We sell cat toys through pet shops and online, and owners tell us that cats lose interest in toys that lie still.
We want an electric cat teaser: a roly-poly floor toy that moves by itself, with a soft figure held up for the cat to bat.

1. Volume is 50,000 a year. Factory cost is to be at most 5 euros, without cells.
2. It moves and turns by itself on hard floors and on rugs. Pushed over until the figure is near the floor, it gets up again.
3. Cat hair must not wrap round anything that moves. Use is indoors, on dry floors.
4. The figure stays on when a cat pulls it with 30 N. The owner can still push on a new one by hand, without tools.
5. It throws a moving dot of light on the floor nearby and makes small sounds. The light must be safe for eyes: Class 1 to IEC 60825-1.
6. It runs at 3 V on household cells that the owner can replace, draws no more than 0.5 W and gives 10 hours of play per set.
7. One control starts and stops it. It stops by itself after about a minute and wakes when the cat touches it.
8. The cells can be reached only with a tool. Opening the compartment must leave no small loose fastener on the floor.
9. Mass is about 200 g with cells, so that it does no harm to paws or skirting boards.
10. Ready to play, it fits a shelf box of 120 x 120 x 300 mm.
11. It takes a 50 N knock on the side of its head, a 70 N pull at the head and a 30 N press on the control.
12. It still works after falling from a 0.75 m table on to a hard floor.

# The design

**What has to move, and how**

The toy must travel on rugs, stand up again and give hair nothing to wrap on. Driven wheels need openings at floor level, where hair collects. I choose a closed, ballasted ball with the drive inside.

A pendulum on a level axle would roll the ball along and lay the figure on the floor at every turn. A weight turning about the upright axis makes the ball lean and roll round in a cone, so the figure whirls while the ball slowly turns the other way. That needs one motor and no drive part through the shell.

**Ball size follows from the cells**

Mean current is about 0.15 A, so 0.15 x 3 V = 0.45 W, and 10 hours take 1.5 Ah. Two AAA cells hold about 1 Ah and lose. Two AA cells in series hold about 2 Ah.

They lie low, with their axes 20 mm above the floor. Their furthest edge is then about 40 mm from the ball's centre. A ball of 85 mm with a 1.7 mm wall has an inside radius of 40.8 mm, so the cells just fit. A 115 mm ball would also fit the box, but its shell has (115/85)² = 1.8 times the area, which the mass target cannot afford.

**Keeping the mass low down**

The figure, head and drive sit high, so the cells alone do not right the toy well. I add seven steel plates of 2 mm beside the cell bay, about 47 g in all. They are blanked from strip, which costs less than a cast block. Four stand on the side away from the motor and three on the motor's side, which offsets part of the motor's moment.

The whole comes to an estimated 229 g, with its centre about 5.5 mm below the ball's centre. At 30 degrees of lean the righting moment is 0.229 x 9.81 x 5.5 x sin 30° = 6.2 mN m.

**Tuning the weight to the rocking**

The ball rocks at an estimated 0.8 Hz, or about 50 rpm, and the weight turns at that speed. It is a zinc die casting of 210 g mm. Standing still, it leans the toy by atan(210 / (229 x 5.5)) = 9 degrees. Turning near the rocking rate, it should lean it by about 33 degrees on a hard floor and 26 on deep pile.

Speed matters: I expect about 24 degrees at 45 rpm and over 40 at 55. The controller therefore measures its supply and pulses the motor for a steady mean of 2.3 V until the cells themselves fall to that.

**A gear train that goes over the motor**

A brushed 130-size motor is the cheapest that suits. It runs at 3,750 rpm, so I need 75:1. Spur pairs of 12:30 alone would take five stages. A 1:30 worm and one 12:30 pair do it in two.

The motor lies flat over the cells. The output gear passes 0.3 mm above its can, which puts the spindle on the ball's axis.

- Needed: at most 0.00021 x 9.81 = 2.1 mN m, with the toy on its side.
- Available: 0.3 mN m x 75 x 0.35 efficiency = 7.9 mN m.

The worm and the output gear with its spindle are acetal; the wheel between them is nylon. The spindle runs directly in greased bores of the nylon gearbox, because ball bearings would spend part of the cost target on a load of a few newtons.

**Falls and paws**

This worm can hardly be driven backwards, so a knock on the weight would load the teeth. The weight therefore sits on six face teeth under a spring and slips at about 18 mN m. That is 18 / 9 = 2 N at the output gear's teeth.

A fall at 2,000 m/s² puts about 30 N on the 14 g weight. It may tilt against its spring until the gearbox lid or a drum-shaped guard catches it. The gaps are 0.8 mm below and at the side, and 1.1 mm above.

**Shells, door and head**

The outer pieces of ball and head are moulded ABS. At 50,000 a year moulds pay, and one moulding can carry many seats. Ribs are 1.1 mm against the 1.7 mm wall to limit sink marks, and most upright faces have 0.6 degrees of draft.

The lower shell holds the cell bay, ballast pockets and screw wells. The upper shell needs one slide, for the light slot. A lap 1.8 mm high at the seam keeps hair out.

The door lies flush in the rolling face. It has a tab at one end and an M2.5 screw at the other. The screw has a narrow waist behind a lip, so it stays in the door.

The neck and dome take the 70 N pull through pairs of 2.2 mm screws, 35 N each. With 4.8 mm of thread in plastic that is 35 / (π x 2.2 x 4.8) = 1.1 MPa of shear.

**The figure and its wand**

The wand is a nylon rod of 2.6 mm, which bends when batted. Its split plug snaps through a 10 mm deep socket with two flats. The square-backed barbs bear on 2 x 1.6 x 0.4 = 1.3 mm², so 30 N gives 23 MPa.

The figure is die-cut felt, sewn over bought cords. Felt needs no mould.

**Light, sound and wiring**

A bought Class 1 laser module of 6 x 10 mm looks 20 degrees down from 52 mm up. With the toy upright the dot lies 52 / tan 20° = 143 mm away.

The speaker sits on the guard under the shoulder. It sounds through the hollow neck and out of slots under the dome, so the ball needs no grille. Straight on 3 V, as the model has it, its 32 ohms take peaks of 0.09 A, too much beside the motor and laser. A 47 ohm resistor must go on the board, in series with it. This will hold them to 3 / (32 + 47) = 0.038 A and make the sound about 8 dB quieter.

One board carries the button's switch, timer, drivers and a vibration switch. Four pairs of wires run to cells, motor, laser and speaker. Each plug has its own pitch, so none fits a wrong socket. All leads stay outside the guard and none goes to the upper shell.

**Assembly and service**

1. Contacts, nut, ballast and foam pads go into the lower shell. The gearbox base screws down over them.
2. Pin, motor, gears, board, cover, weight and guard follow from above, then speaker, laser, plugs and button. The toy can be tried while open.
3. The head is screwed and cemented on the upper shell, the shells are closed, and cells, door and figure come last.

The owner changes only the cells. Two screws open the ball for repair.

**Check against the brief**

1. Volume: met by moulded, cast, blanked and die-cut pieces. Cost: not costed, so parts, labour and moulds are to be added up against the 5 euros before release; one small motor, plain plastic bearings and blanked ballast serve it.
2. Motion on floors and rugs: to be tested. Righting: the moment is positive up to 85 degrees; to be tested with the figure on. It rolls away on slopes above asin(5.5 / 42.5) = 7 degrees.
3. Hair: met for the drive, which is enclosed. Nothing is sealed against water.
4. Figure's hold and push-in force: to be tested. Changing the figure: missed, since nothing releases the old wand's square barbs inside the closed dome. The barbs must get sloped backs that let go to a firm hand pull above 30 N but below the 70 N that the head takes. The slope and the plug's stiffness are to be found by test, on dry and damp nylon.
5. Light: the module is bought as Class 1, which allows 0.39 mW at 650 nm; its maker's test report is still to be had. The dot is missed for part of each turn: at 33 degrees of lean away from the slot, the beam points 13 degrees above level. The laser must look down more steeply than the ball ever leans, which is over 40 degrees at 55 rpm. This brings the dot nearer; whether the module then still fits under the shoulder is to be checked. Sound: the speaker and the sound's way out are drawn; whether it is loud enough behind its resistor is to be tested.
6. Supply: 3 V, met. Power: 0.45 W on average. At sound peaks the limit is missed: as drawn, motor, laser and speaker take (0.1 + 0.02 + 0.09) x 3 = 0.63 W. With the speaker's resistor they would take (0.1 + 0.02 + 0.038) x 3 = 0.47 W. That is only about 5% under the limit, with the motor's current estimated, so it is to be measured on fresh cells, which give over 3 V. Ten hours: to be tested, since the margin is small at the end of the cells' life.
7. Control: one button is to start it, and a one-second press to stop it. This, the timer and how light a touch wakes it are to be tested, since the timer chip's circuit and the vibration switch are not drawn yet.
8. Cells: met, by the captive screw. Its cross recess needs a screwdriver, and its 2.5 mm thread stays behind a 2.2 mm lip.
9. Mass: missed, at about 229 g. Taking ballast out would weaken the righting. The neck, dome and upper shell must get thinner walls, since each gram saved up there lets some ballast go as well; how thin they can be, and whether that alone saves the 29 g too much, is to be worked out against the knock and the fall.
10. Box: met, at about 103 x 85 x 259 mm.
11. Head loads: the pull is met in the screws at 1.1 MPa, where ABS bears about 20 MPa in shear; the knock and the cemented dome are to be tested. Button: its stem is met at 6.6 MPa, against about 40 MPa in compression; the switch is to be tested.
12. Fall: to be tested.

Two habits remain: the stopped toy stands about 9 degrees off upright, and the lean depends closely on motor speed.

The model that follows does not yet have the changes named under points 4, 5, 6 and 9. All four hold up its release, since each concerns something you asked for.

design.py (build123d, millimetres) builds the pieces and their assembly, and ends with product, the parts list, where each made piece names the folder of its shop programs. Its other words: bodies: what moves as one, the first standing still; joins: how the copies of a body hold; joints: a tree, each at 0 in the pose drawn; flexible: thin and springy; couples: gears, screws, belts and cables; rocks: how it rocks; cables: drawn only; order: each copy with the way it comes from, and how far; show: about six seconds of the product at work; set: formed after fitting; spins: how it spins; limbs: a latch, tab or flap that bends as part of its piece; yearly: how many are made in a year; spec: the ratings, loads, sizes and flows of such a product; turn: leaves its place by turning; drives: what moves each axis; tools: tool points with their payload. Part 1 of 2:

FILE: design.py
"""Roly-poly electric cat teaser.

A geared motor turns an offset weight about the upright axis of a ballasted ball, near the rate at which the ball rocks. The ball leans
over and rolls round in a cone, which whirls the figure and turns the ball steadily against the weight, on a rug as on a hard floor.
The ball carries a laser in its belly and a felt figure on a wand. The body's pieces are drawn with +x toward the door's tab.
"""

import math

from build123d import *


# Ball
BALL_R = 42.5
SEAM_Z = BALL_R
WALL = 1.7
INNER_R = BALL_R - WALL
MID_R = BALL_R - WALL / 2
SEAM_BREAK = 0.25
LAP_H, LAP_R, LAP_T, LAP_PLAY = 1.8, 41.2, 1, 0.25
SHOULDER_Z, SHOULDER_EDGE = 66.5, 4
CEILING_Z = SHOULDER_Z - WALL
HEADING = -32
DRAFT = 0.6
RIB, PLATE, ROOT_FILLET = 1.1, 1.3, 0.4

# Tapping screws 2.2 x 6.5 and their bosses
PILOT_D, CLEAR_D, BOSS_D = 1.75, 2.4, 4.4
WELL_D, WELL_R = 4.8, 35
WELL_ANGLES = (-48, 132)
WELL_SEAT_Z, WELL_TOP_Z, BOSS_SOCKET, WELL_PILOT_Z = 48.6, 50, 0.8, 62  # the pilots end a full wall under the skin

# Cell bay, for two IEC LR6 (AA) cells, 14.5 x 50.5 at most
CELL_D, CELL_L, CELL_Y, CELL_Z = 14.3, 50.3, 7.4, 20
BAY_L, BAY_W, BAY_Z, ROOF_Z = 54.9, 29.5, 27.4, 28.45
BAY_OUT_L, BAY_OUT_W = 57, 31.9
STRIP = 0.3  # the contacts' stock
CONTACT_W, CONTACT_H, DIMPLE_D, DIMPLE_H = 8.4, 11.4, 2.5, 0.6
TAG_W, TAG_H, TAG_HOLE, TAG_HOLE_H, TAG_BEND, TAG_BEND_R = 3.2, 5, 1.5, 3.4, 80, 0.5
CONTACT_LAP = 0.9  # how far a rib laps over a contact
SPRING_D, SPRING_WIRE, SPRING_COILS, SPRING_FREE = 4.5, 0.4, 3, 6.5
CONTACT_X = BAY_L / 2 - STRIP
TAG_ROOT = ROOF_Z - BAY_Z - 0.15  # where a tag starts to bend
SPRING_L = 2 * CONTACT_X - DIMPLE_H - CELL_L

# Door
DOOR_L, DOOR_W, DOOR_CORNER, DOOR_PLAY = 57, 33, 1.2, 0.15
LEDGE_W, LEDGE_RELIEF, RELIEF_X = 1.5, 0.6, 23.5
TAB_W, TAB_T, TAB_ROOT, TAB_REACH, TAB_WINDOW_Z = 6, 1.2, 3, 1.5, 17.2
EAR_X, EAR_D, EAR_NECK, EAR_SEAT_Z, EAR_TOP_Z = -32.6, 7.4, 6.4, 20.3, 21.8
M25_CLEAR, M25_HEAD_ROOM, NUT_AF, NUT_H, NUT_COLLAR_D, NUT_COLLAR_H = 2.7, 5.2, 5, 2, 4.7, 0.75  # ISO 7045 and ISO 10511 M2.5
NUT_Z, NUT_BOSS_D = 24.6, 9  # the pocket also takes the taller DIN 985 nut of 3.8
CAPTIVE_L, WAIST_D, WAIST_L, LIP_D, LIP_T = 8, 1.8, 4.6, 2.2, 0.8  # the door screw's thread stays behind a lip in the ear
CRADLE_X, CRADLE_PLAY = 12, 0.35
MARK_X, MARK_L, MARK_W, MARK_DEPTH = 23, 7, 1, 0.25

# Ballast
STEEL_T, STEEL_TOLERANCE = 2, 0.13  # EN 10131 strip
BALLAST_L, BALLAST_FOOT, BALLAST_Z, BALLAST_TOP_Z, BALLAST_KNEE = 32, 18, 11.6, 25.8, 3.6
BALLAST_Y, BALLAST_SEAT_X = 16.2, 6
BALLAST_STACKS = {-1: (0, 1, 2, 3), 1: (1, 2, 3)}  # the places that plates take on each side; the gap balances the motor
PAD_L, PAD_W, PAD_T = 20, 8, 4  # foam, which the gearbox base squeezes by a third
LEDGE_TOP_Z = 26  # where pockets, door ledge and ear boss end

# Motor, size 130; its shaft points to -x
MOTOR_D, MOTOR_FLATS, MOTOR_L, MOTOR_CAP, MOTOR_TABS, MOTOR_TAB_Y = 20.1, 15.1, 25, 5, 3, 6.6
MOTOR_SHAFT_D, MOTOR_SHAFT_L, MOTOR_BOSS_D, MOTOR_BOSS_H, MOTOR_REAR_D, MOTOR_REAR_H = 2, 9, 6.1, 1.6, 10, 2.3  # FA-130 outline
MOTOR_X, MOTOR_Y, MOTOR_Z = -3.8, 12.8, 36.2

# Gears, greased: worm 1:30, then 12:30
WORM_MODULE, SPUR_MODULE, PRESSURE_ANGLE, TOOTH_THINNING = 0.5, 0.6, 20, 0.06
WHEEL_TEETH, PINION_TEETH, OUTPUT_TEETH, PINION_SHIFT = 30, 12, 30, 0.3
WORM_PITCH_D, WORM_L, WORM_FROM_FACE, WORM_SPREAD, WORM_VENT_D = 5, 10, 2.5, 0.05, 1  # one start, right-handed
CRUSH_RIBS, CRUSH = 3, 0.1  # crush ribs in the worm's bore and the gear pin's hole, and their interference
WHEEL_T, COLLAR_D, COLLAR_H, OUTPUT_Z, OUTPUT_T = 2.6, 9, 0.7, 44.05, 2
FOOT_JOURNAL_D, TOP_JOURNAL_D, SPINDLE_BORE = 3.7, 7.4, 1.5  # the output gear's own spindle
PIN_D, PIN_L, PIN_Z, PIN_ROOM = 2, 18, 29.3, 0.3  # the worm wheel's axle stands on the floor of its hole, with end room under the cover
RUNNING_PLAY, PRESS, END_PLAY, LEAD_IN = 0.15, 0.03, 0.25, 0.3
WHEEL_Z, GEAR_TOP_Z = MOTOR_Z - WHEEL_T / 2, OUTPUT_Z + OUTPUT_T

# Gearbox, parted at the motor's axis; its base is also the deck that holds ballast and nut down and carries the board
BOX_FLOOR_Z, BOX_LID_Z, BOX_TOP_Z, BOX_WALL = 29.8, 47.2, 48.3, 1.3
BOX_OUTLINE = ((22.6, 1.3, 2), (22.6, 24.3, 2), (-22.8, 24.3, 16), (-22.8, -11.8, 16), (11.8, -11.8, 11), (11.8, 1.3, 1))  # x, y, corner radius
BASE_SCREWS = ((-19.4, -17.6), (19.4, -17.6), (-11.5, 27.6), (18, 27.6))  # by the ends of the ballast pockets
WING_Y, WING_CORNER, WING_RIBS_X, WING_RIB_H, LUG_D = -26, 11, (-8, -1), 2, 6.8  # the base's wing over the larger ballast stack
POST_R, POST_ANGLES, POST_CORE_Z = 30, (75, 150, 290), 41.5  # three posts take cover and guard
BRACE_L, BRACE_SPREAD = 8, 32  # a V of webs ties each of the two near posts to the case
LOWER_BEARING_Z, GUSSET_ANGLE, GUSSET_H = 32.3, 225, 4.4
MOTOR_WINDOW_W, MOTOR_RIBS_X, MOTOR_PLAY = 15.7, (9, 14), 0.2
MOTOR_STOP_X = MOTOR_X - RIB / 2 - 1.5 * MOTOR_PLAY  # the rib in front of the can

# Offset weight: 210 g mm, which leans the stopped toy by 9 degrees
WEIGHT_Z, WEIGHT_R, WEIGHT_INNER_R, WEIGHT_H, WEIGHT_ARC = 49.1, 23.5, 16, 5.5, 130
WEB_T, WEB_W, WEIGHT_HUB_D, WEIGHT_CORNER, CAST_DRAFT = 2, 9, 10, 1.5, 2
ROTOR_TURN = 90
# Its safety clutch ratchets at 18 N mm, eight times what the weight asks and a tenth of what the teeth bear, so that a fall strips no gear
DOGS, DOG_H, DOG_TIP_W, STUB_D, STUB_PLAY = 6, 0.6, 0.4, 4.4, 0.3  # teeth with flanks at 45 degrees
CLUTCH_D, CLUTCH_WIRE, CLUTCH_COILS, CLUTCH_FREE, CLUTCH_L = 5.8, 0.45, 2.5, 7.2, 3.8  # its spring
SCREW_FLANGE_D, SCREW_FLANGE_T = 6.4, 0.5
STUB_TOP_Z = WEIGHT_Z + WEB_T + CLUTCH_L

# Rotor guard: with the gearbox's lid it shuts the weight in, and catches it in a fall
GUARD_R, GUARD_T, GUARD_TOP_Z, GUARD_EDGE, GUARD_LUG_T = 25.4, 1.1, 56.8, 2.5, 2.1
CHIMNEY_BORE, CHIMNEY_RIM_H, CHIMNEY_NOTCH_W = 8, 1.2, 5  # the speaker's seat

# Laser
LASER_TURN, SLOT_Z, SLOT_W, SLOT_H, SLOT_RIM_W, SLOT_RIM_H = -7, 52.2, 5.4, 11.6, 0.9, 0.3
LASER_DIP, LASER_D, LASER_L, LASER_SETBACK, APERTURE_D = 20, 6, 10, 5.5, 4.2
HOLDER_W, HOLDER_TOP, HOLDER_BACK_Y, HOLDER_T, HOLDER_TUBE_L = 12.8, 5.2, -34.8, 1.2, 12
GUIDE_T, GUIDE_LAP, GUIDE_Z, LEDGE_R, HOLDER_R = 1.1, 1.7, 51, 38, INNER_R - 0.2

# Button and board
BUTTON_X, BUTTON_D, BUTTON_PROUD = -31, 4, 4.5
BUTTON_FLANGE_D, BUTTON_FLANGE_T, BUTTON_TRAVEL, BUTTON_PLAY = 5.4, 1, 0.25, 0.5
STEM_D, STEM_PLAY, STEM_GUIDE_Z = 3, 0.3, 56  # the button's stem runs in a tube on the guard
SWITCH_W, SWITCH_H, SWITCH_BODY_H, PLUNGER_D = 6, 4.3, 3.5, 3.5  # 6 x 6 tactile switch
BOARD_Z, BOARD_T, BOARD_R, BOARD_CORNER, BOARD_Y, BOARD_GAP = 35.5, 1.2, 35.5, (6, 6.2), -31.4, 0.6
BOARD_TOP_Z = BOARD_Z + BOARD_T
BUTTON_Z = BOARD_TOP_Z + SWITCH_H
BUTTON_STEM_L = CEILING_Z - BUTTON_PLAY - BUTTON_FLANGE_T - BUTTON_Z
BOARD_SCREWS = ((-21, -10.5), (1, -27.8))
# Each lead has a connector of another pitch, so that no plug fits a wrong socket
SOCKETS = {  # bearing on the board; pitch, hole, length, width, height, mated height, the body's offset from the pins
    "speaker": (200, 1.25, 0.5, 4.25, 3.2, 4.2, 5.6, 0.45),  # Molex PicoBlade 53047-0210
    "cells": (216, 2.5, 1, 7.4, 5.75, 7, 9.8, -0.5),  # JST XH B2B-XH-A
    "motor": (234, 2, 0.75, 5.9, 4.5, 6, 8, -0.55),  # JST PH B2B-PH-K
    "laser": (249, 1.5, 0.73, 4.5, 3.5, 4.5, 5.5, -0.45),  # JST ZH B2B-ZR
}
SOCKET_R, SOCKET_WALL, SOCKET_FLOOR, SOCKET_TAIL, PLUG_KEY = 30, 0.5, 1.2, 3.2, 1
WIRE_D, BOW_R = 0.9, 3.6
CLIP_L, CLIP_SLOT, CLIP_H = 2, 0.85, 2.8  # forks that pinch the leads
CLIPS = {"motor": [((17.5, -9.5, BOX_FLOOR_Z), 235), ((8, -19.5, BOX_FLOOR_Z), 200)], "speaker": [((-16.5, -6, GUARD_TOP_Z), 200)]}  # foot and heading

# Speaker
SPEAKER_D = 20  # outside diameter
SPEAKER_H = 4  # depth over all
SPEAKER_RIM = 1.6  # width of the gasket on the rim
SPEAKER_RIM_H = 0.5  # gasket thickness
SPEAKER_TRAY = 2  # basket depth, rim to floor
SPEAKER_FLOOR = 14.6  # diameter of the basket's floor
SPEAKER_CUP = 10  # magnet cup diameter
SPEAKER_VENT = 1.6  # vents in the floor
SPEAKER_GAP = 0.3  # under the shoulder
SPEAKER_PAD_R = (SPEAKER_FLOOR + SPEAKER_CUP) / 4

# Neck
FLANGE_R, FLANGE_T, FLANGE_RISE, NECK_Z = 26.5, 1.3, 0.4, 65.4
RECESS_Z = NECK_Z - WALL  # underside of the flange's seat
NECK_RIB_R, NECK_GROOVE_R, NECK_PITCH, NECK_RIBS, NECK_FIRST_RIB, NECK_GROOVE_W = 17.4, 16.4, 4.4, 4, 68.4, 0.8
NECK_BORE_R, NECK_SCREW_Y = 15.1, 13.4
SPEAKER_Z = RECESS_Z - SPEAKER_GAP
KEY_X, KEY_D, KEY_H = 21, 2.4, 1.2

# Head
DOME_Z, DOME_R, DOME_WALL = 83, 27, 1.5
DOME_POST_R, DOME_POST_ANGLES, PEG_D, PEG_H = 19.5, (60, 120, 240, 300), 2.4, 4.5
FLOOR_T, FLOOR_HOLE_D, SPIGOT_H, CEMENT_PLAY = 1.7, 17, 1.5, 0.1
VENT_W, VENT_R, VENT_ARC, VENTS = 4.5, 20.8, 26, 6
EYE_D, EYE_RISE, EYE_TURN, EYE_T, EYE_PROUD = 21, 35, 3, 1, 0.4
EYE_PEG_D, EYE_PEG_Y, EYE_PEG_Z, STAKE_D, STAKE_H = 2, 5, 13, 3.2, 0.7
MAST_D, MAST_Z = 6, 115.5
MAST_BORE, MAST_FLATS, MAST_DEPTH = 3.4, 2.6, 10  # two flats key the wand
WAND_TURN = -HEADING - EYE_TURN

# Wand and figure
WAND_D, WAND_FOOT_D, WAND_FLARE_H, WAND_L = 2.6, 4.4, 4, 99.3
PLUG_GRIP, PLUG_PLAY = 0.05, 0.1  # the wand's straight plug is tight in the drafted socket only at its split end, which springs; its flats have play
BARB_H, BARB_W, BARB_L, BARB_ROOM, SLIT_W, SLIT_Z = 0.4, 1.6, 2, 0.2, 1.3, -4.4  # its barbs have square backs, and room to snap out
BLADE_T, BLADE_W, BLADE_L = 1.2, 5, 13
FELT_T, PATCH_T = 1.5, 0.5
STITCH_INSET, STITCH_PITCH, STITCH_L, STITCH_W, STITCH_DEPTH = 1.5, 2.5, 1.8, 0.5, 0.15
FIGURE_Z = MAST_Z + WAND_L
FACE_OUTLINE = ((12.7, 0), (11.4, 9), (7.9, 17.6), (0, 22.6))  # half of it, from the hem to the crown
VISOR_W, VISOR_H, VISOR_Z, PUPIL_X, PUPIL_W, PUPIL_H = 16.6, 8.6, 9.4, 5.2, 3, 5.4
CLAW_BACK = ((0, 0), (6.8, -6.3), (7.9, -17), (7.8, -28))  # half of it, from the cord to the wrist
CLAW_JAW = ((9.2, -36), (4.9, -43), (1.9, -39.8))  # knuckle, tip, tooth
CLAW_NOTCH = ((3.3, -36.5), (0, -34))
CLAW_POSES = (((-29.2, 182), -1, 45), ((23.8, 184.2), 14, 0))  # where it hangs (x, z), swing, twist
CORD_D, CORD_END_T, CORD_END_L, POMPOM_D = 2.2, 1.2, 4.5, 7.5
CORDS = {  # x, z as they hang, from the figure's head outward
    "Left arm": ((-11.9, 221), (-19.8, 215.5), (-24.8, 207), (-27.3, 195.5), CLAW_POSES[0][0]),
    "Right arm": ((11.9, 221), (15.3, 219), (17.9, 213.5), (20.7, 203), CLAW_POSES[1][0]),
    "Left feeler": ((-7.9, 232.4), (-17.5, 237.6), (-26.8, 240.6), (-38.7, 241.7), (-50.4, 242.6)),
    "Right feeler": ((7.9, 232.4), (14, 239), (24.3, 246.2), (32, 250.3), (38.6, 253.8)),
}

LOW = (Align.CENTER, Align.CENTER, Align.MIN)
HIGH = (Align.CENTER, Align.CENTER, Align.MAX)
SLOPE = math.tan(math.radians(DRAFT))


def polar(radius, angle):
    return radius * math.cos(math.radians(angle)), radius * math.sin(math.radians(angle))


WELLS = [polar(WELL_R, angle) for angle in WELL_ANGLES]
POSTS = [polar(POST_R, angle) for angle in POST_ANGLES]
WORM_LEAD = math.pi * WORM_MODULE
WHEEL_Y = MOTOR_Y - (WORM_PITCH_D + WORM_MODULE * WHEEL_TEETH) / 2 - WORM_SPREAD
OUTPUT_SPAN = SPUR_MODULE * ((PINION_TEETH + OUTPUT_TEETH) / 2 + PINION_SHIFT)
WHEEL_AT = (-math.sqrt(OUTPUT_SPAN**2 - WHEEL_Y**2), WHEEL_Y)
RATIO = WHEEL_TEETH * OUTPUT_TEETH / PINION_TEETH
SLOT_Y = -math.sqrt(BALL_R**2 - (SLOT_Z - SEAM_Z) ** 2)
BEAM = Location((0, SLOT_Y, SLOT_Z), (LASER_DIP - 90, 0, 0))  # z runs up the beam into the ball, y points down
EYE_AXIS = Rot(0, 90 - EYE_RISE, 0)


# Drafted and spherical forms that the mouldings share


def ball(radius, z=SEAM_Z):
    """A sphere about the ball's centre."""
    return Pos(0, 0, z) * Rot(0, 0, 110) * Solid.make_sphere(radius)


def post(d, root, end, at=(0, 0), draft=DRAFT):
    """A drafted boss or core pin from the height root to its free end, where it is d across."""
    height = abs(end - root)
    return Solid.make_cone(d / 2 + height * math.tan(math.radians(draft)), d / 2, height, Plane((*at, root), z_dir=(0, 0, end - root)))


def drafted(outline, root, end, edge=0, draft=DRAFT):
    """A drafted wall from the height root to its free end, where it has this outline and a rounded edge."""
    height = abs(end - root)
    with BuildPart() as wall:
        with BuildSketch(Plane.XY.offset(root)):
            add(outline)
            offset(amount=height * math.tan(math.radians(draft)), kind=Kind.INTERSECTION)
        extrude(amount=height, taper=draft)
        if edge:
            fillet(wall.faces().sort_by(Axis.Z)[-1].edges(), edge)
        if end < root:
            mirror(about=Plane.XY.offset(root), mode=Mode.REPLACE)
    return wall.part


def block(length, width, root, end, at=(0, 0), corner=0, turn=0):
    """A drafted rib or pocket, length x width at its free end."""
    with BuildSketch() as outline:
        with Locations(at):
            if corner:
                RectangleRounded(length, width, corner, rotation=turn)
            else:
                Rectangle(length, width, rotation=turn)
    return drafted(outline.sketch, root, end)


def pin(d, low, high, at=(0, 0)):
    """A plain pin or hole."""
    return Solid.make_cylinder(d / 2, high - low, Plane((*at, low)))


def lead_in(d, mouth, way, at=(0, 0)):
    """The countersink at the mouth of a hole that runs up (1) or down (-1)."""
    return Solid.make_cone(d / 2 + LEAD_IN, d / 2 - LEAD_IN, 2 * LEAD_IN, Plane((*at, mouth), z_dir=(0, 0, way)))


def clip(foot, turn):
    """An upright fork for a pair of wires."""
    at, z = foot[:2], foot[2]
    return block(CLIP_L, CLIP_SLOT + 2 * RIB, z, z + CLIP_H, at, turn=turn) - block(2 * CLIP_L, CLIP_SLOT, z + CLIP_H, z, at, turn=turn)


def on_ball(radius, z):
    """Radius and height of the circle in which a level plane cuts a sphere about the ball's centre."""
    return math.sqrt(radius**2 - (z - SEAM_Z) ** 2), z


# Ball


def door_outline(play):
    with BuildSketch() as outline:
        RectangleRounded(DOOR_L + 2 * play, DOOR_W + 2 * play, DOOR_CORNER + play)
        with Locations((EAR_X, 0)):
            Rectangle(EAR_D, EAR_NECK + 2 * play, align=(Align.MIN, Align.CENTER))
    return outline.sketch


def door_plug(play, radius):
    """All that lies within the door's outline and outside a sphere."""
    with BuildPart() as plug:
        extrude(Pos(0, 0, -1) * door_outline(play), LEDGE_TOP_Z)
        add(ball(radius), mode=Mode.SUBTRACT)
    return plug.part


def lower_fittings():
    """What stands inside the lower shell."""
    with BuildPart() as fittings:
        # ledge behind the door
        add(block(DOOR_L + 2 * LEDGE_W, DOOR_W + 2 * LEDGE_W, 0, LEDGE_TOP_Z, corner=3))
        add(ball(INNER_R - WALL), mode=Mode.SUBTRACT)
        # ballast pockets, each with two seats
        for side, places in BALLAST_STACKS.items():
            face = BALLAST_Y + places[0] * STEEL_T
            inner, outer = BAY_W / 2, face + len(places) * (STEEL_T + STEEL_TOLERANCE) + 0.1
            middle, width = (0, side * (inner + outer) / 2), outer - inner
            walls = block(BALLAST_L + 2 * PLATE + 0.4, width + PLATE, 0, BALLAST_TOP_Z, (0, middle[1] + side * (PLATE / 2 + 0.1)), corner=0.6)
            add(walls - block(BALLAST_L + 0.1, width + 1, LEDGE_TOP_Z, -1, (0, middle[1] - side * 0.6)))
            for x in (-BALLAST_SEAT_X, BALLAST_SEAT_X):
                add(block(RIB, width + 0.6, 0, BALLAST_Z, (x, middle[1] + side * 0.3)))
                if places[0]:  # a spacer stands for the missing plate
                    add(block(RIB, face - inner - 0.3, BALLAST_Z, BALLAST_TOP_Z, (x, side * (inner + face - 0.3) / 2)))
        add(block(BAY_OUT_L, BAY_OUT_W, 0, ROOF_Z, corner=1.5))
        add(post(EAR_D + 2 * PLATE, 0, LEDGE_TOP_Z, (EAR_X, 0)))
        add(post(NUT_BOSS_D, EAR_TOP_Z, ROOF_Z, (EAR_X, 0)))
        for at in BASE_SCREWS:
            add(post(BOSS_D, 0, ROOF_Z, at))
            if at[1] > 0:  # those that stand free are tied to the wall
                add(block(RIB, 12, 0, LEDGE_TOP_Z, (at[0], at[1] + 7.5)))
        # screw wells, tied to the wall
        for at, angle in zip(WELLS, WELL_ANGLES):
            add(post(WELL_D + 2 * 1.2, 0, WELL_TOP_Z + BOSS_SOCKET, at))
            add(block(8, RIB, 20, SEAM_Z - 1, polar(WELL_R + 6, angle), turn=angle))
        # two ribs under the laser holder
        for x in (-HOLDER_W / 4, HOLDER_W / 4):
            add(Rot(0, 0, LASER_TURN) * block(RIB, 3.2, 20, SEAM_Z + LAP_H - 0.01, (x, -LEDGE_R - 1.5)))
        add(ball(MID_R - 0.3), mode=Mode.INTERSECT)
        # two hooked ribs take the laser holder; above the seam they stay inside the upper shell
        within = ball(INNER_R - 0.3) + (ball(MID_R - 0.3) & pin(2 * BALL_R, 0, SEAM_Z - 1))
        for side in (-1, 1):
            x, y = HOLDER_W / 2 + 0.25, HOLDER_BACK_Y + 0.1
            with BuildSketch(mode=Mode.PRIVATE) as guide:
                with Locations((side * (x + GUIDE_T / 2), y + GUIDE_T)):
                    Rectangle(GUIDE_T, 9, align=(Align.CENTER, Align.MAX))
                with Locations((side * (x + (GUIDE_T - GUIDE_LAP) / 2), y + GUIDE_T / 2)):
                    Rectangle(GUIDE_T + GUIDE_LAP, GUIDE_T)
            add((Rot(0, 0, LASER_TURN) * drafted(guide.sketch, 15, GUIDE_Z)) & within)
        # way for the door's tab
        with Locations((BAY_L / 2 - 2, 0, 0)):
            Box(8, TAB_W + 0.4, TAB_WINDOW_Z, align=(Align.MIN, Align.CENTER, Align.MIN), mode=Mode.SUBTRACT)
        with Locations((DOOR_L / 2 + DOOR_PLAY, 0, 0)):
            Box(4, TAB_W + 0.4, LEDGE_TOP_Z, align=(Align.MIN, Align.CENTER, Align.MIN), mode=Mode.SUBTRACT)
    return fittings.part


def bay_room():
    """The cell bay, less the ribs behind which the contacts slide."""
    foot, rib_x = BAY_Z - CONTACT_H, CONTACT_X - RIB / 2 - 0.12
    edge = CELL_Y + CONTACT_W / 2
    with BuildPart() as room:
        add(block(BAY_L, BAY_W, -1, BAY_Z, corner=0.5))
        for end in (-1, 1):
            for side in (-1, 1):
                add(block(RIB - 0.2, 6, BAY_Z + 0.5, foot, (end * (rib_x + 0.1), side * (edge - CONTACT_LAP + 3))), mode=Mode.SUBTRACT)
                add(block(2, 4, BAY_Z + 0.5, foot, (end * (rib_x + 1), side * (edge + 2.09))), mode=Mode.SUBTRACT)
        between = 2 * CELL_Y - CONTACT_W
        add(block(RIB - 0.2, between + 2 * CONTACT_LAP, BAY_Z + 0.5, foot, (-rib_x - 0.1, 0)), mode=Mode.SUBTRACT)
        add(block(2, between - 0.18, BAY_Z + 0.5, foot, (-rib_x - 1, 0)), mode=Mode.SUBTRACT)
    return room.part


def make_lower_shell():
    rim = on_ball(BALL_R, SEAM_Z - SEAM_BREAK)
    lip = LAP_R - LAP_T
    foot = (lip - 0.1, SEAM_Z - math.sqrt(INNER_R**2 - (lip - 0.1) ** 2))  # the wall thickens from here up to the lip
    with BuildPart() as shell:
        with BuildSketch(Plane.XZ):
            with BuildLine():
                RadiusArc((0, 0), rim, -BALL_R)
                Polyline(rim, (BALL_R - SEAM_BREAK, SEAM_Z), (LAP_R + 0.03, SEAM_Z), (LAP_R, SEAM_Z + LAP_H), (lip, SEAM_Z + LAP_H), foot)
                RadiusArc(foot, (0, WALL), INNER_R)
                Line((0, WALL), (0, 0))
            make_face()
        revolve(axis=Axis.Z)
        add(lower_fittings())
        # bay and door seat; the seat is relieved where the door's front swings
        add(bay_room(), mode=Mode.SUBTRACT)
        front = Solid.make_box(20, 60, 40, Plane((RELIEF_X, -30, -2)))
        add(door_plug(DOOR_PLAY, INNER_R - LEDGE_RELIEF) & front, mode=Mode.SUBTRACT)
        add(door_plug(DOOR_PLAY, INNER_R), mode=Mode.SUBTRACT)
        # door screw and its nut
        add(post(EAR_D + 2 * DOOR_PLAY, 8, EAR_TOP_Z, (EAR_X, 0)), mode=Mode.SUBTRACT)
        add(pin(M25_CLEAR, EAR_SEAT_Z, LEDGE_TOP_Z, (EAR_X, 0)), mode=Mode.SUBTRACT)
        with BuildSketch(Plane.XY.offset(ROOF_Z)):
            with Locations((EAR_X, 0)):
                RegularPolygon(NUT_AF / 2 + 0.05, 6, major_radius=False)
        extrude(amount=NUT_Z - ROOF_Z, taper=DRAFT, mode=Mode.SUBTRACT)
        # slots for the contacts' tags
        with Locations(*[(end * (BAY_L / 2 - 0.4), y, BAY_Z) for y in (-CELL_Y, CELL_Y) for end in (-1, 1)]):
            Box(0.8, TAG_W + 0.3, 4, mode=Mode.SUBTRACT)
        for at in BASE_SCREWS:  # cored down to the wall, so that the rolling face does not sink
            floor = SEAM_Z - math.sqrt(INNER_R**2 - (math.hypot(*at) + PILOT_D / 2) ** 2)
            add(post(PILOT_D - (ROOF_Z - floor) * SLOPE, ROOF_Z, floor, at), mode=Mode.SUBTRACT)
        for at in WELLS:
            add(post(WELL_D, 10, WELL_SEAT_Z, at), mode=Mode.SUBTRACT)
            add(pin(CLEAR_D, WELL_SEAT_Z, WELL_TOP_Z, at), mode=Mode.SUBTRACT)
            add(pin(BOSS_D + 0.2, WELL_TOP_Z, WELL_TOP_Z + 1, at), mode=Mode.SUBTRACT)
            add(lead_in(BOSS_D + 0.2, WELL_TOP_Z + BOSS_SOCKET, -1, at), mode=Mode.SUBTRACT)
    return shell.part


def make_door():
    with BuildPart() as door:
        add(door_plug(0, INNER_R))
        add(post(EAR_D, 8, EAR_TOP_Z, (EAR_X, 0)))
        # two cradles keep the cells up
        for x in (-CRADLE_X, CRADLE_X):
            cradle = block(RIB, BAY_W - 4, 0, CELL_Z - CELL_D / 2 + 1.2, (x, 0))
            for y in (-CELL_Y, CELL_Y):
                cradle -= Solid.make_cylinder(CELL_D / 2 + CRADLE_PLAY, 4, Plane((x - 2, y, CELL_Z), z_dir=(1, 0, 0)))
            add(cradle)
        add(ball(BALL_R), mode=Mode.INTERSECT)
        # tab, which lies on the inside of the shell
        tab = Solid.make_box(TAB_ROOT + TAB_REACH, TAB_W, LEDGE_TOP_Z, Plane((DOOR_L / 2 - TAB_ROOT, -TAB_W / 2, 0)))
        beyond = Solid.make_box(2 * TAB_REACH, 2 * TAB_W, LEDGE_TOP_Z, Plane((DOOR_L / 2, -TAB_W, 0))) - ball(INNER_R - 0.05)
        add((tab & ball(MID_R)) - ball(INNER_R - TAB_T) - beyond)
        add(post(M25_HEAD_ROOM, 8, EAR_SEAT_Z, (EAR_X, 0)), mode=Mode.SUBTRACT)
        add(pin(LIP_D, EAR_SEAT_Z, EAR_TOP_Z, (EAR_X, 0)), mode=Mode.SUBTRACT)
        add(pin(M25_CLEAR, EAR_SEAT_Z + LIP_T, EAR_TOP_Z, (EAR_X, 0)), mode=Mode.SUBTRACT)
        # polarity of the cells
        with BuildSketch() as marks:
            with GridLocations(0, 2 * CELL_Y, 1, 2):
                Rectangle(MARK_W, MARK_L)
            with Locations((0, -CELL_Y)):
                Rectangle(MARK_L, MARK_W)
        grooves = extrude(Pos(MARK_X, 0) * marks.sketch, LEDGE_TOP_Z, mode=Mode.PRIVATE)
        add(grooves - ball(BALL_R - MARK_DEPTH), mode=Mode.SUBTRACT)
    return door.part


def shoulder_section(inset):
    """Half a section of the ball's upper part with its flat shoulder, so far under the skin."""
    top = on_ball(BALL_R - inset, SHOULDER_Z - inset)
    with BuildSketch() as section:
        with BuildLine():
            RadiusArc((BALL_R - inset, SEAM_Z), top, inset - BALL_R)
            Polyline(top, (0, top[1]), (0, SEAM_Z), (BALL_R - inset, SEAM_Z))
        make_face()
        fillet(section.vertices().group_by(Axis.Y)[-1].sort_by(Axis.X)[-1], SHOULDER_EDGE - inset)
    return section.sketch


def shoulder_body(inset):
    with BuildPart() as body:
        revolve(Plane.XZ * shoulder_section(inset), Axis.Z)
    return body.part


def slot_prism(grow):
    """The laser slot's outline, drawn through the wall."""
    with BuildPart() as prism:
        with BuildSketch(Plane.XZ.offset(BALL_R - 6)):
            with Locations((0, SLOT_Z)):
                SlotOverall(SLOT_H + 2 * grow, SLOT_W + 2 * grow, rotation=90)
        extrude(amount=40)
    return Rot(0, 0, LASER_TURN) * prism.part


def upper_fittings():
    """What hangs inside the upper shell."""
    with BuildPart() as fittings:
        add(pin(2 * (FLANGE_R + PLATE), RECESS_Z, SHOULDER_Z))
        for at, angle in zip(WELLS, WELL_ANGLES):
            add(post(BOSS_D, SHOULDER_Z, WELL_TOP_Z, at))
            add(block(6, RIB - 0.1, SHOULDER_Z, WELL_TOP_Z + 2, polar(WELL_R + 4.5, angle), turn=angle))
        add(shoulder_body(WALL / 2), mode=Mode.INTERSECT)
    return fittings.part


def make_upper_shell():
    with BuildPart() as shell:
        with BuildSketch(Plane.XZ):
            add(shoulder_section(0))
            add(shoulder_section(WALL), mode=Mode.SUBTRACT)
            # rebate for the lower shell's lip, and the broken edge at the seam
            rebate, top = LAP_R + LAP_PLAY, SEAM_Z + LAP_H + 0.1
            Polygon((0, SEAM_Z), (rebate + 0.03, SEAM_Z), (rebate, top), (0, top), align=None, mode=Mode.SUBTRACT)
            Polygon((BALL_R - SEAM_BREAK, SEAM_Z), (BALL_R + 1, SEAM_Z), (BALL_R + 1, SEAM_Z + SEAM_BREAK + 1), align=None, mode=Mode.SUBTRACT)
        revolve(axis=Axis.Z)
        add((slot_prism(SLOT_RIM_W) & ball(BALL_R + SLOT_RIM_H)) - ball(MID_R + 0.3))
        add(upper_fittings())
        add(slot_prism(0), mode=Mode.SUBTRACT)
        # seat of the neck
        add(pin(2 * FLANGE_R + 0.2, NECK_Z, SHOULDER_Z + 1), mode=Mode.SUBTRACT)
        add(pin(KEY_D + 0.2, RECESS_Z - 1, SHOULDER_Z, (KEY_X, 0)), mode=Mode.SUBTRACT)
        for y in (-NECK_SCREW_Y, NECK_SCREW_Y):
            add(pin(CLEAR_D, RECESS_Z - 1, SHOULDER_Z, (0, y)), mode=Mode.SUBTRACT)
        # the speaker sounds into the neck
        add(pin(SPEAKER_D - 2 * SPEAKER_RIM, RECESS_Z - 1, SHOULDER_Z), mode=Mode.SUBTRACT)
        # button
        add(pin(BUTTON_D + 0.3, RECESS_Z, SHOULDER_Z + 1, (BUTTON_X, 0)), mode=Mode.SUBTRACT)
        add(pin(BUTTON_FLANGE_D + 0.4, RECESS_Z - 1, CEILING_Z, (BUTTON_X, 0)), mode=Mode.SUBTRACT)
        add(lead_in(BUTTON_D + 0.3, CEILING_Z, 1, (BUTTON_X, 0)), mode=Mode.SUBTRACT)
        for at in WELLS:
            add(post(PILOT_D - 0.2, WELL_TOP_Z, WELL_PILOT_Z, at), mode=Mode.SUBTRACT)
    return shell.part


def make_button():
    """z = 0 is the end of the stem, which rests on the switch."""
    with BuildPart() as button:
        add(post(BUTTON_D - 0.06, BUTTON_STEM_L, SHOULDER_Z + BUTTON_PROUD - BUTTON_Z))
        fillet(button.edges().sort_by(Axis.Z)[-1], 0.5)
        add(pin(BUTTON_FLANGE_D, BUTTON_STEM_L, BUTTON_STEM_L + BUTTON_FLANGE_T))
        add(post(STEM_D, BUTTON_STEM_L, 0))
        chamfer(button.edges().sort_by(Axis.Z)[0], LEAD_IN)
    return button.part


# Cells and contacts; a contact's origin is on its back, on the cell's axis, and z points at the cell


def dimple(at, z):
    return Solid.make_cone(DIMPLE_D / 2 + DIMPLE_H, DIMPLE_D / 2, DIMPLE_H, Plane((*at, z)))


def flat_contact(poles):
    """As stamped: a plate with a dimple and a straight tag at each pole."""
    top = BAY_Z - CELL_Z
    with BuildPart() as contact:
        with BuildSketch():
            with Locations((0, top - CONTACT_H / 2)):
                RectangleRounded(CONTACT_W + poles[-1] - poles[0], CONTACT_H, 0.6)
            with Locations(*[(x, top + TAG_H / 2 - 0.5) for x in poles]):
                RectangleRounded(TAG_W, TAG_H + 1, 0.6)
            with Locations(*[(x, top + TAG_HOLE_H) for x in poles]):
                Circle(TAG_HOLE / 2, mode=Mode.SUBTRACT)
        extrude(amount=STRIP)
        for x in poles:
            add(dimple((x, 0), STRIP))
            add(dimple((x, 0), 0), mode=Mode.SUBTRACT)
    return contact.part


def fitted_contact(poles):
    """Its tags are bent outward over the bay's roof, which locks it in its slot."""
    root, allowance = BAY_Z - CELL_Z + TAG_ROOT, math.radians(TAG_BEND) * (TAG_BEND_R + STRIP / 2)
    hinge, flat = Axis((0, root, -TAG_BEND_R), (-1, 0, 0)), flat_contact(poles)
    with BuildPart() as contact:
        add(flat)
        split(bisect_by=Plane.XZ.offset(-root))
        for section in contact.faces().filter_by(Axis.Y).group_by(Axis.Y)[-1]:
            revolve(section, hinge, TAG_BEND)
        for tip in (flat & Solid.make_box(40, TAG_H, 2, Plane((-20, root + allowance, -1)))).solids():
            add((Pos(0, -allowance) * tip).rotate(hinge, TAG_BEND))
    return contact.part


def make_cell_contact():
    return fitted_contact([0])


def make_cell_bridge():
    return fitted_contact([-CELL_Y, CELL_Y])


def coil_spring(d, wire, length):
    with BuildPart() as spring:
        Cylinder(d / 2, length, align=LOW)
        Hole(d / 2 - wire)
    return spring.part


def make_cell_spring():
    return coil_spring(SPRING_D, SPRING_WIRE, SPRING_L)


def make_cell():
    with BuildPart() as cell:
        Cylinder(CELL_D / 2, CELL_L - 1.2, align=LOW)
        fillet(cell.edges().filter_by(GeomType.CIRCLE), 0.5)
        Cylinder(2.55, CELL_L, align=LOW)
    return cell.part


# Ballast


def ballast_outline():
    high = BALLAST_TOP_Z - BALLAST_Z
    with BuildSketch() as outline:
        Polygon((-BALLAST_FOOT / 2, 0), (BALLAST_FOOT / 2, 0), (BALLAST_L / 2, BALLAST_KNEE), (BALLAST_L / 2, high), (-BALLAST_L / 2, high), (-BALLAST_L / 2, BALLAST_KNEE), align=None)
        fillet(outline.vertices(), STEEL_T / 2)
    return outline.sketch


def make_ballast_plate():
    with BuildPart() as ballast:
        extrude(ballast_outline(), STEEL_T)
    return ballast.part


def make_ballast_pad():
    """Presses a stack of plates on its seats, whatever the strip's thickness."""
    with BuildPart() as pad:
        with BuildSketch():
            RectangleRounded(PAD_L, PAD_W, 1)
        extrude(amount=PAD_T)
    return pad.part


# Gear train


def gear_outline(teeth, module, shift=0):
    """Involute teeth, one of them on +x."""
    pitch_r, pressure = module * teeth / 2, math.radians(PRESSURE_ANGLE)
    base, root, tip = pitch_r * math.cos(pressure), pitch_r - module * (1.25 - shift), pitch_r + module * (1 + shift)
    start = max(base, root + 0.1)
    thickness = module * (math.pi / 2 + 2 * shift * math.tan(pressure)) - TOOTH_THINNING

    def involute(r):
        angle = math.acos(min(base / r, 1))
        return math.tan(angle) - angle

    def flank(r, middle, side):
        return polar(r, middle + side * math.degrees(thickness / (2 * pitch_r) + involute(pitch_r) - involute(r)))

    with BuildSketch() as outline:
        with BuildLine():
            for k in range(teeth):
                middle = 360 * k / teeth
                for side in (-1, 1):
                    Line(flank(root, middle, side), flank(start, middle, side))
                    ThreePointArc(*(flank(r, middle, side) for r in (start, (start + tip) / 2, tip)))
                Line(flank(tip, middle, -1), flank(tip, middle, 1))
                Line(flank(root, middle, 1), flank(root, middle + 360 / teeth, -1))
        make_face()
    return outline.sketch


def make_worm():
    """Pressed on until the motor's shaft meets the step in its bore; the groove starts on +x."""
    pitch_r = WORM_PITCH_D / 2
    root, beyond = pitch_r - 1.25 * WORM_MODULE, pitch_r + 1.25 * WORM_MODULE
    floor, mouth = (WORM_LEAD / 4 + TOOTH_THINNING / 2 + (r - pitch_r) * math.tan(math.radians(PRESSURE_ANGLE)) for r in (root, beyond))
    with BuildPart() as groove:
        with BuildSketch(Plane.XZ):
            Polygon((root, -floor), (beyond, -mouth), (beyond, mouth), (root, floor), align=None)
        sweep(path=Edge.make_helix(WORM_LEAD, WORM_LEAD, pitch_r), is_frenet=True)
    with BuildPart() as worm:
        Cylinder(pitch_r + WORM_MODULE, WORM_L, align=LOW, rotation=(0, 0, 90))
        for k in range(-1, math.ceil(WORM_L / WORM_LEAD) + 1):
            add(Pos(0, 0, k * WORM_LEAD) * groove.part, mode=Mode.SUBTRACT)
        with BuildSketch():
            Circle((MOTOR_SHAFT_D - PRESS) / 2)
            RegularPolygon((MOTOR_SHAFT_D - CRUSH) / 2, CRUSH_RIBS, major_radius=False, mode=Mode.INTERSECT)
        extrude(amount=MOTOR_SHAFT_L - WORM_FROM_FACE, mode=Mode.SUBTRACT)
        add(pin(WORM_VENT_D, 0, WORM_L), mode=Mode.SUBTRACT)
        add(lead_in(MOTOR_SHAFT_D, 0, 1), mode=Mode.SUBTRACT)
    return worm.part


def make_worm_wheel():
    """Straight teeth, whose backlash takes the worm's lead angle of 5.7 degrees; a pinion above."""
    with BuildPart() as wheel:
        extrude(gear_outline(WHEEL_TEETH, WORM_MODULE), WHEEL_T)
        add(post(COLLAR_D, WHEEL_T, WHEEL_T + COLLAR_H, draft=10))
        extrude(Pos(0, 0, WHEEL_T) * gear_outline(PINION_TEETH, SPUR_MODULE, PINION_SHIFT), GEAR_TOP_Z - WHEEL_Z - WHEEL_T)
        Hole((PIN_D + RUNNING_PLAY) / 2)
        add(lead_in(PIN_D + RUNNING_PLAY, 0, 1), mode=Mode.SUBTRACT)
    return wheel.part


def dogs(radius, play=0):
    """The clutch's face teeth, as ridges across z = 0."""
    tip, foot = DOG_TIP_W / 2 + play, DOG_TIP_W / 2 + DOG_H + 2 * play
    with BuildPart() as ridge:
        with BuildSketch(Plane.YZ):
            Polygon((-foot, 0), (foot, 0), (tip, DOG_H + play), (-tip, DOG_H + play), align=None)
        extrude(amount=2 * radius, both=True)
    with BuildPart() as teeth:
        with PolarLocations(0, DOGS // 2, angular_range=180):
            add(ridge.part)
        add(pin(2 * radius, 0, 2 * DOG_H), mode=Mode.INTERSECT)
    return teeth.part


def make_output_gear():
    """One moulding with its spindle, which runs in base and cover and ends in the clutch; z = 0 is the ball's lowest point."""
    with BuildPart() as gear:
        extrude(Pos(0, 0, OUTPUT_Z) * gear_outline(OUTPUT_TEETH, SPUR_MODULE), OUTPUT_T)
        add(post(FOOT_JOURNAL_D, OUTPUT_Z, BOX_FLOOR_Z))
        chamfer(gear.edges().sort_by(Axis.Z)[0], LEAD_IN)
        add(pin(TOP_JOURNAL_D, GEAR_TOP_Z, WEIGHT_Z))
        add(Pos(0, 0, WEIGHT_Z) * dogs(TOP_JOURNAL_D / 2 - 0.1))
        add(post(STUB_D, WEIGHT_Z, STUB_TOP_Z))
        chamfer(gear.edges().sort_by(Axis.Z)[-1], LEAD_IN)
        add(post(SPINDLE_BORE, BOX_FLOOR_Z, OUTPUT_Z), mode=Mode.SUBTRACT)
        add(post(PILOT_D - 0.15, STUB_TOP_Z, OUTPUT_Z), mode=Mode.SUBTRACT)
    return gear.part


def box_outline(inset=0):
    with BuildSketch() as outline:
        Polygon(*[corner[:2] for corner in BOX_OUTLINE], align=None)
        for x, y, radius in BOX_OUTLINE:
            fillet(outline.vertices().sort_by_distance((x, y, 0))[0], radius)
        if inset:
            offset(amount=-inset)
    return outline.sketch


def lug_outline(at, reach=12):
    """An ear that reaches so far from a screw toward the ball's axis."""
    with BuildSketch() as outline:
        SlotCenterPoint(Vector(at) - Vector(at).normalized() * (reach / 2), at, LUG_D)
    return outline.sketch


def motor_seats():
    """Room for the motor's two bosses and its terminals, half in each part of the case."""
    with BuildPart() as seats:
        for x, d in ((MOTOR_X, MOTOR_BOSS_D), (MOTOR_X + MOTOR_L, MOTOR_REAR_D)):
            with Locations((x, MOTOR_Y, MOTOR_Z)):
                Cylinder(d / 2 + 0.05, 5, rotation=(0, 90, 0))
        add(block(5, 2 * MOTOR_TAB_Y + 1.6, MOTOR_Z, MOTOR_Z + 1.4, (MOTOR_X + MOTOR_L, MOTOR_Y)))
        add(block(5, 2 * MOTOR_TAB_Y + 1.6, MOTOR_Z, MOTOR_Z - 1.4, (MOTOR_X + MOTOR_L, MOTOR_Y)))
    return seats.part


def make_gearbox_base():
    """z = 0 is the ball's lowest point, as for the cover and the guard."""
    post_top = BOX_TOP_Z + BOSS_SOCKET
    with BuildPart() as base:
        with BuildSketch(Plane.XY.offset(ROOF_Z)):
            add(box_outline(-0.3))
            with Locations((0, WING_Y)):
                RectangleRounded(2 * (BOX_OUTLINE[0][0] + 0.3), MOTOR_Y - WING_Y, WING_CORNER, align=(Align.CENTER, Align.MIN))
            for at in (*BASE_SCREWS, *POSTS, *BOARD_SCREWS, (EAR_X, 0)):
                add(lug_outline(at))
        extrude(amount=BOX_FLOOR_Z - ROOF_Z)
        add(drafted(box_outline(0.06), BOX_FLOOR_Z, MOTOR_Z))
        for at, angle in zip(POSTS[:2], POST_ANGLES):
            for turn in (angle - BRACE_SPREAD, angle + BRACE_SPREAD):
                add(block(BRACE_L, RIB, ROOF_Z, MOTOR_Z, Vector(at) - Vector(polar(BRACE_L / 2, turn)), turn=turn))
        add(drafted(box_outline(BOX_WALL + 0.02), MOTOR_Z, BOX_FLOOR_Z, ROOT_FILLET), mode=Mode.SUBTRACT)
        for x in WING_RIBS_X:
            add(block(RIB, 14, BOX_FLOOR_Z, BOX_FLOOR_Z + WING_RIB_H, (x, WING_Y + 8)))
        # the motor lies in a window of the floor, between a rib and the end wall
        add(block(RIB + 0.1, 15.5, BOX_FLOOR_Z, MOTOR_Z, (MOTOR_STOP_X, MOTOR_Y + 3)))
        with Locations((MOTOR_X + (MOTOR_L - MOTOR_PLAY) / 2, MOTOR_Y, ROOF_Z)):
            Box(MOTOR_L + MOTOR_PLAY, MOTOR_WINDOW_W, BOX_FLOOR_Z + ROOT_FILLET - ROOF_Z, align=LOW, mode=Mode.SUBTRACT)
        add(motor_seats(), mode=Mode.SUBTRACT)
        # the gear pin's post and the spindle's foot bearing
        add(post(BOSS_D, BOX_FLOOR_Z, WHEEL_Z - 0.05, WHEEL_AT))
        with BuildSketch(Plane.XY.offset(PIN_Z)):
            with Locations(WHEEL_AT):
                Circle((PIN_D - 0.02) / 2)
                RegularPolygon((PIN_D - CRUSH) / 2, CRUSH_RIBS, major_radius=False, mode=Mode.INTERSECT)
        extrude(amount=WHEEL_Z - PIN_Z, mode=Mode.SUBTRACT)
        add(lead_in(PIN_D, WHEEL_Z - 0.05, -1, WHEEL_AT), mode=Mode.SUBTRACT)
        add(post(FOOT_JOURNAL_D + 2 * BOX_WALL, BOX_FLOOR_Z, LOWER_BEARING_Z))
        add(post(FOOT_JOURNAL_D + RUNNING_PLAY, LOWER_BEARING_Z, BOX_FLOOR_Z), mode=Mode.SUBTRACT)
        add(lead_in(FOOT_JOURNAL_D + RUNNING_PLAY, LOWER_BEARING_Z, -1), mode=Mode.SUBTRACT)
        # hollow posts locate the cover, which lies on their fins
        for at, angle in zip(POSTS, POST_ANGLES):
            add(post(BOSS_D, BOX_FLOOR_Z, post_top, at))
            chamfer(base.edges().group_by(Axis.Z)[-1].sort_by_distance((*at, post_top))[0], LEAD_IN)
            add(block(RIB - 0.1, LUG_D - 0.7, BOX_FLOOR_Z, BOX_LID_Z, at, turn=angle))
            add(post(PILOT_D - 0.1, post_top, POST_CORE_Z, at), mode=Mode.SUBTRACT)
            add(post(CLEAR_D, ROOF_Z, POST_CORE_Z, at), mode=Mode.SUBTRACT)
        # the board lies on two bosses and, under its switch, on the tube that keeps the door's nut in
        for at, d, bore in (*[(at, BOSS_D, PILOT_D - 0.1) for at in BOARD_SCREWS], ((EAR_X, 0), M25_CLEAR + 2 * RIB + 0.2, M25_CLEAR)):
            add(post(d, BOX_FLOOR_Z, BOARD_Z, at))
            add(post(bore, BOARD_Z, ROOF_Z, at), mode=Mode.SUBTRACT)
        for at in BASE_SCREWS:
            add(pin(CLEAR_D, ROOF_Z, BOX_FLOOR_Z, at), mode=Mode.SUBTRACT)
        for foot, turn in CLIPS["motor"]:
            add(clip(foot, turn))
    return base.part

def make_gearbox_cover():
    """Its round lid is the floor of the rotor's room."""
    thrust = GEAR_TOP_Z + END_PLAY
    with BuildPart() as cover:
        with BuildSketch(Plane.XY.offset(BOX_LID_Z)):
            Circle(GUARD_R + 0.2)
            add(box_outline(-0.3))
            for at in POSTS:
                add(lug_outline(at))
            with Locations(*POSTS):
                Circle(BOSS_D / 2 + 0.1, mode=Mode.SUBTRACT)
        extrude(amount=BOX_TOP_Z - BOX_LID_Z)
        add(drafted(box_outline(0.12), BOX_LID_Z, MOTOR_Z))
        add(block(12, RIB, BOX_LID_Z, BOX_LID_Z - GUSSET_H, polar(GUARD_R - 7, GUSSET_ANGLE), turn=GUSSET_ANGLE))
        add(drafted(box_outline(BOX_WALL - 0.06), MOTOR_Z, BOX_LID_Z, ROOT_FILLET), mode=Mode.SUBTRACT)
        # ribs that keep the motor from sliding and turning, clear of the output gear
        add(block(RIB, 12.4, BOX_LID_Z, MOTOR_Z, (MOTOR_STOP_X, MOTOR_Y + 4.5)))
        for x in MOTOR_RIBS_X:
            add(block(RIB - 0.1, 12, BOX_LID_Z, MOTOR_Z + MOTOR_FLATS / 2 + MOTOR_PLAY, (x, MOTOR_Y)))
        add(motor_seats(), mode=Mode.SUBTRACT)
        # the spindle's top bearing and the gear pin's seat
        add(pin(TOP_JOURNAL_D + 2 * BOX_WALL, thrust, BOX_LID_Z))
        add(pin(TOP_JOURNAL_D + RUNNING_PLAY, thrust, BOX_TOP_Z), mode=Mode.SUBTRACT)
        add(lead_in(TOP_JOURNAL_D + RUNNING_PLAY, thrust, 1), mode=Mode.SUBTRACT)
        add(pin(BOSS_D, thrust, BOX_LID_Z, WHEEL_AT))
        add(pin(PIN_D + 0.06, thrust, PIN_Z + PIN_L + PIN_ROOM, WHEEL_AT), mode=Mode.SUBTRACT)
        add(lead_in(PIN_D + 0.06, thrust, 1, WHEEL_AT), mode=Mode.SUBTRACT)
    return cover.part


def make_gear_pin():
    with BuildPart() as dowel:
        Cylinder(PIN_D / 2, PIN_L, align=LOW)
        chamfer(dowel.edges().filter_by(GeomType.CIRCLE), 0.2)
    return dowel.part


# Rotor


def rim_outline():
    """The heavy sector, toward +x."""
    with BuildSketch() as outline:
        Circle(WEIGHT_R - 0.2)
        Circle(WEIGHT_INNER_R, mode=Mode.SUBTRACT)
        Polygon((0, 0), *[polar(2 * WEIGHT_R, k * WEIGHT_ARC / 2) for k in (-1, 0, 1)], align=None, mode=Mode.INTERSECT)
        fillet(outline.vertices(), WEIGHT_CORNER)
    return outline.sketch


def make_offset_weight():
    """Hub, web and rim in one casting; z = 0 is its underside, which has the clutch's notches. It can cock against its spring until lid or guard catches it."""
    with BuildPart() as weight:
        with BuildSketch() as web:
            Circle(WEIGHT_HUB_D / 2)
            Rectangle(WEIGHT_INNER_R + 2, WEB_W, align=(Align.MIN, Align.CENTER))
        extrude(amount=WEB_T, taper=CAST_DRAFT)
        add(drafted(rim_outline(), 0, WEIGHT_H, draft=CAST_DRAFT))
        add(dogs(TOP_JOURNAL_D / 2 + 0.15, 0.05), mode=Mode.SUBTRACT)
        add(post(STUB_D + STUB_PLAY, 0, WEB_T, draft=2 * CAST_DRAFT), mode=Mode.SUBTRACT)
    return weight.part


def make_clutch_spring():
    return coil_spring(CLUTCH_D, CLUTCH_WIRE, CLUTCH_L)


def drum(inset):
    """The guard's outer form, so far under its skin."""
    with BuildPart() as form:
        add(post(2 * (GUARD_R - inset) - 0.2, BOX_TOP_Z, GUARD_TOP_Z - inset))
        fillet(form.edges().sort_by(Axis.Z)[-1], GUARD_EDGE - inset)
    return form.part


def make_rotor_guard():
    """A drum over the weight; it also carries the speaker and guides the button."""
    lug_top, seat = BOX_TOP_Z + GUARD_LUG_T, SPEAKER_Z - SPEAKER_H
    stem = STEM_D + 2 * (BOX_TOP_Z - BUTTON_Z) * SLOPE
    with BuildPart() as guard:
        add(drum(0))
        for at in (*POSTS, (BUTTON_X, 0)):
            extrude(Pos(0, 0, BOX_TOP_Z) * lug_outline(at), GUARD_LUG_T)
        add(drum(GUARD_T), mode=Mode.SUBTRACT)
        for at in POSTS:
            add(pin(BOSS_D + 0.2, BOX_TOP_Z, BOX_TOP_Z + BOSS_SOCKET, at), mode=Mode.SUBTRACT)
            add(pin(CLEAR_D, BOX_TOP_Z, lug_top, at), mode=Mode.SUBTRACT)
        add(post(stem + STEM_PLAY + 2 * RIB + 0.2, lug_top, STEM_GUIDE_Z, (BUTTON_X, 0)))
        add(post(stem + STEM_PLAY, STEM_GUIDE_Z, BOX_TOP_Z, (BUTTON_X, 0)), mode=Mode.SUBTRACT)
        add(lead_in(stem + STEM_PLAY + 0.1, STEM_GUIDE_Z, -1, (BUTTON_X, 0)), mode=Mode.SUBTRACT)
        # the speaker's magnet shuts the chimney; a notch in the rim takes its terminals
        add(post(SPEAKER_CUP + 2 * RIB, GUARD_TOP_Z, seat + CHIMNEY_RIM_H))
        add(post(CHIMNEY_BORE, BOX_TOP_Z, seat), mode=Mode.SUBTRACT)
        add(pin(SPEAKER_CUP + 0.1, seat, SPEAKER_Z), mode=Mode.SUBTRACT)
        add(block(4, CHIMNEY_NOTCH_W, SPEAKER_Z, seat, polar(SPEAKER_PAD_R, SOCKETS["speaker"][0]), turn=SOCKETS["speaker"][0]), mode=Mode.SUBTRACT)
        for foot, turn in CLIPS["speaker"]:
            add(clip(foot, turn))
    return guard.part


# Laser; origin where the beam leaves the ball, z up the beam


def holder_pocket(grow=0):
    """The hollow in the back of the laser holder."""
    return block(HOLDER_W - 2 * HOLDER_T + 2 * grow, 9.6 + 2 * grow, 16, -6, (0, 1.4), corner=0.8) & (BEAM.inverse() * ball(HOLDER_R - HOLDER_T + grow))


def make_laser_holder():
    """A black cup that backs the slot and aims the laser."""
    with BuildPart() as holder:
        add(block(HOLDER_W - 0.3, 16, 16, -6, (0, 8 - HOLDER_TOP), corner=1))
        add(BEAM.inverse() * ball(HOLDER_R), mode=Mode.INTERSECT)
        add(BEAM.inverse() * Solid.make_box(40, 20, 30, Plane((-20, HOLDER_BACK_Y - 20, SEAM_Z + LAP_H))), mode=Mode.INTERSECT)
        add(holder_pocket(), mode=Mode.SUBTRACT)
        add(post(LASER_D + 2 * RIB, -2, HOLDER_TUBE_L, draft=1) & (BEAM.inverse() * ball(HOLDER_R - HOLDER_T / 2)))
        add(post(LASER_D + 0.1, HOLDER_TUBE_L, LASER_SETBACK), mode=Mode.SUBTRACT)
        add(lead_in(LASER_D + 0.1, HOLDER_TUBE_L, -1), mode=Mode.SUBTRACT)
        add(post(APERTURE_D, -3, LASER_SETBACK, draft=2), mode=Mode.SUBTRACT)
    return holder.part


def make_laser():
    with BuildPart() as laser:
        Cylinder(LASER_D / 2, LASER_L, align=LOW)
        chamfer(laser.edges().filter_by(GeomType.CIRCLE), 0.3)
        Cylinder(1.25, 0.8, align=LOW, mode=Mode.SUBTRACT)  # the lens lies behind this mouth
    return laser.part


# Neck and head


def make_neck():
    """z = 0 is the flange's underside."""
    top, first = DOME_Z - NECK_Z, NECK_FIRST_RIB - NECK_Z
    half, dip = (NECK_PITCH - NECK_GROOVE_W) / 2, 0.15
    with BuildPart() as neck:
        with BuildSketch(Plane.XZ):
            with BuildLine():
                foot = (NECK_RIB_R + 1.4, FLANGE_T + FLANGE_RISE)
                Polyline((NECK_GROOVE_R + dip, top), (NECK_BORE_R - top * SLOPE, top), (NECK_BORE_R, 0), (FLANGE_R, 0), (FLANGE_R, FLANGE_T), foot)
                TangentArc(foot, (NECK_RIB_R, first), tangent=(-1, 0.06))
                ThreePointArc((NECK_RIB_R, first), (NECK_RIB_R - 0.22, first + half * 0.55), (NECK_GROOVE_R + dip, first + half))
                for k in range(1, NECK_RIBS):
                    z = first + k * NECK_PITCH
                    ThreePointArc((NECK_GROOVE_R + dip, z - NECK_PITCH + half), (NECK_GROOVE_R, z - NECK_PITCH / 2), (NECK_GROOVE_R + dip, z - half))
                    ThreePointArc((NECK_GROOVE_R + dip, z - half), (NECK_RIB_R, z), (NECK_GROOVE_R + dip, min(z + half, top)))
            make_face()
        revolve(axis=Axis.Z)
        # two bosses take screws from both ends
        for y in (-NECK_SCREW_Y, NECK_SCREW_Y):
            add(post(BOSS_D - 0.2, top, 0, (0, y)))
            for mouth in (0, top):
                add(post(PILOT_D - 0.1, mouth, top / 2, (0, y)), mode=Mode.SUBTRACT)
        add(pin(KEY_D, -KEY_H, 0, (KEY_X, 0)))
    return neck.part


def make_dome_floor():
    """z = 0 is its underside, at the dome's centre."""
    bore = NECK_BORE_R - (DOME_Z - NECK_Z) * SLOPE
    with BuildPart() as floor:
        add(pin(2 * bore - 0.2, -SPIGOT_H, 0))
        chamfer(floor.edges().sort_by(Axis.Z)[0], LEAD_IN)
        Hole(bore - 0.1 - RIB)
        Box(BOSS_D + 2, 2 * DOME_R, 2 * SPIGOT_H, mode=Mode.SUBTRACT)  # gaps for the neck's bosses
        Cylinder(DOME_R - DOME_WALL - 0.25, FLOOR_T, align=LOW)
        Hole(FLOOR_HOLE_D / 2)
        with GridLocations(0, 2 * NECK_SCREW_Y, 1, 2):
            Hole(CLEAR_D / 2)
        with BuildSketch():  # the sound leaves here
            with BuildLine(mode=Mode.PRIVATE) as middle:
                CenterArc((0, 0), VENT_R, -VENT_ARC / 2, VENT_ARC)
            with PolarLocations(0, VENTS, start_angle=180 / VENTS + EYE_TURN):
                SlotArc(middle.wire(), VENT_W)
        extrude(amount=FLOOR_T, mode=Mode.SUBTRACT)
        for angle in DOME_POST_ANGLES:
            add(post(PEG_D - CEMENT_PLAY, FLOOR_T, FLOOR_T + PEG_H - 0.3, polar(DOME_POST_R, angle + EYE_TURN)))
        chamfer(floor.edges().group_by(Axis.Z)[-1], LEAD_IN)
    return floor.part


def wand_socket():
    """Downward from the mouth: round, with two flats."""
    return post(MAST_BORE, 0, -MAST_DEPTH) & block(2 * MAST_BORE, MAST_FLATS, 0, -MAST_DEPTH)
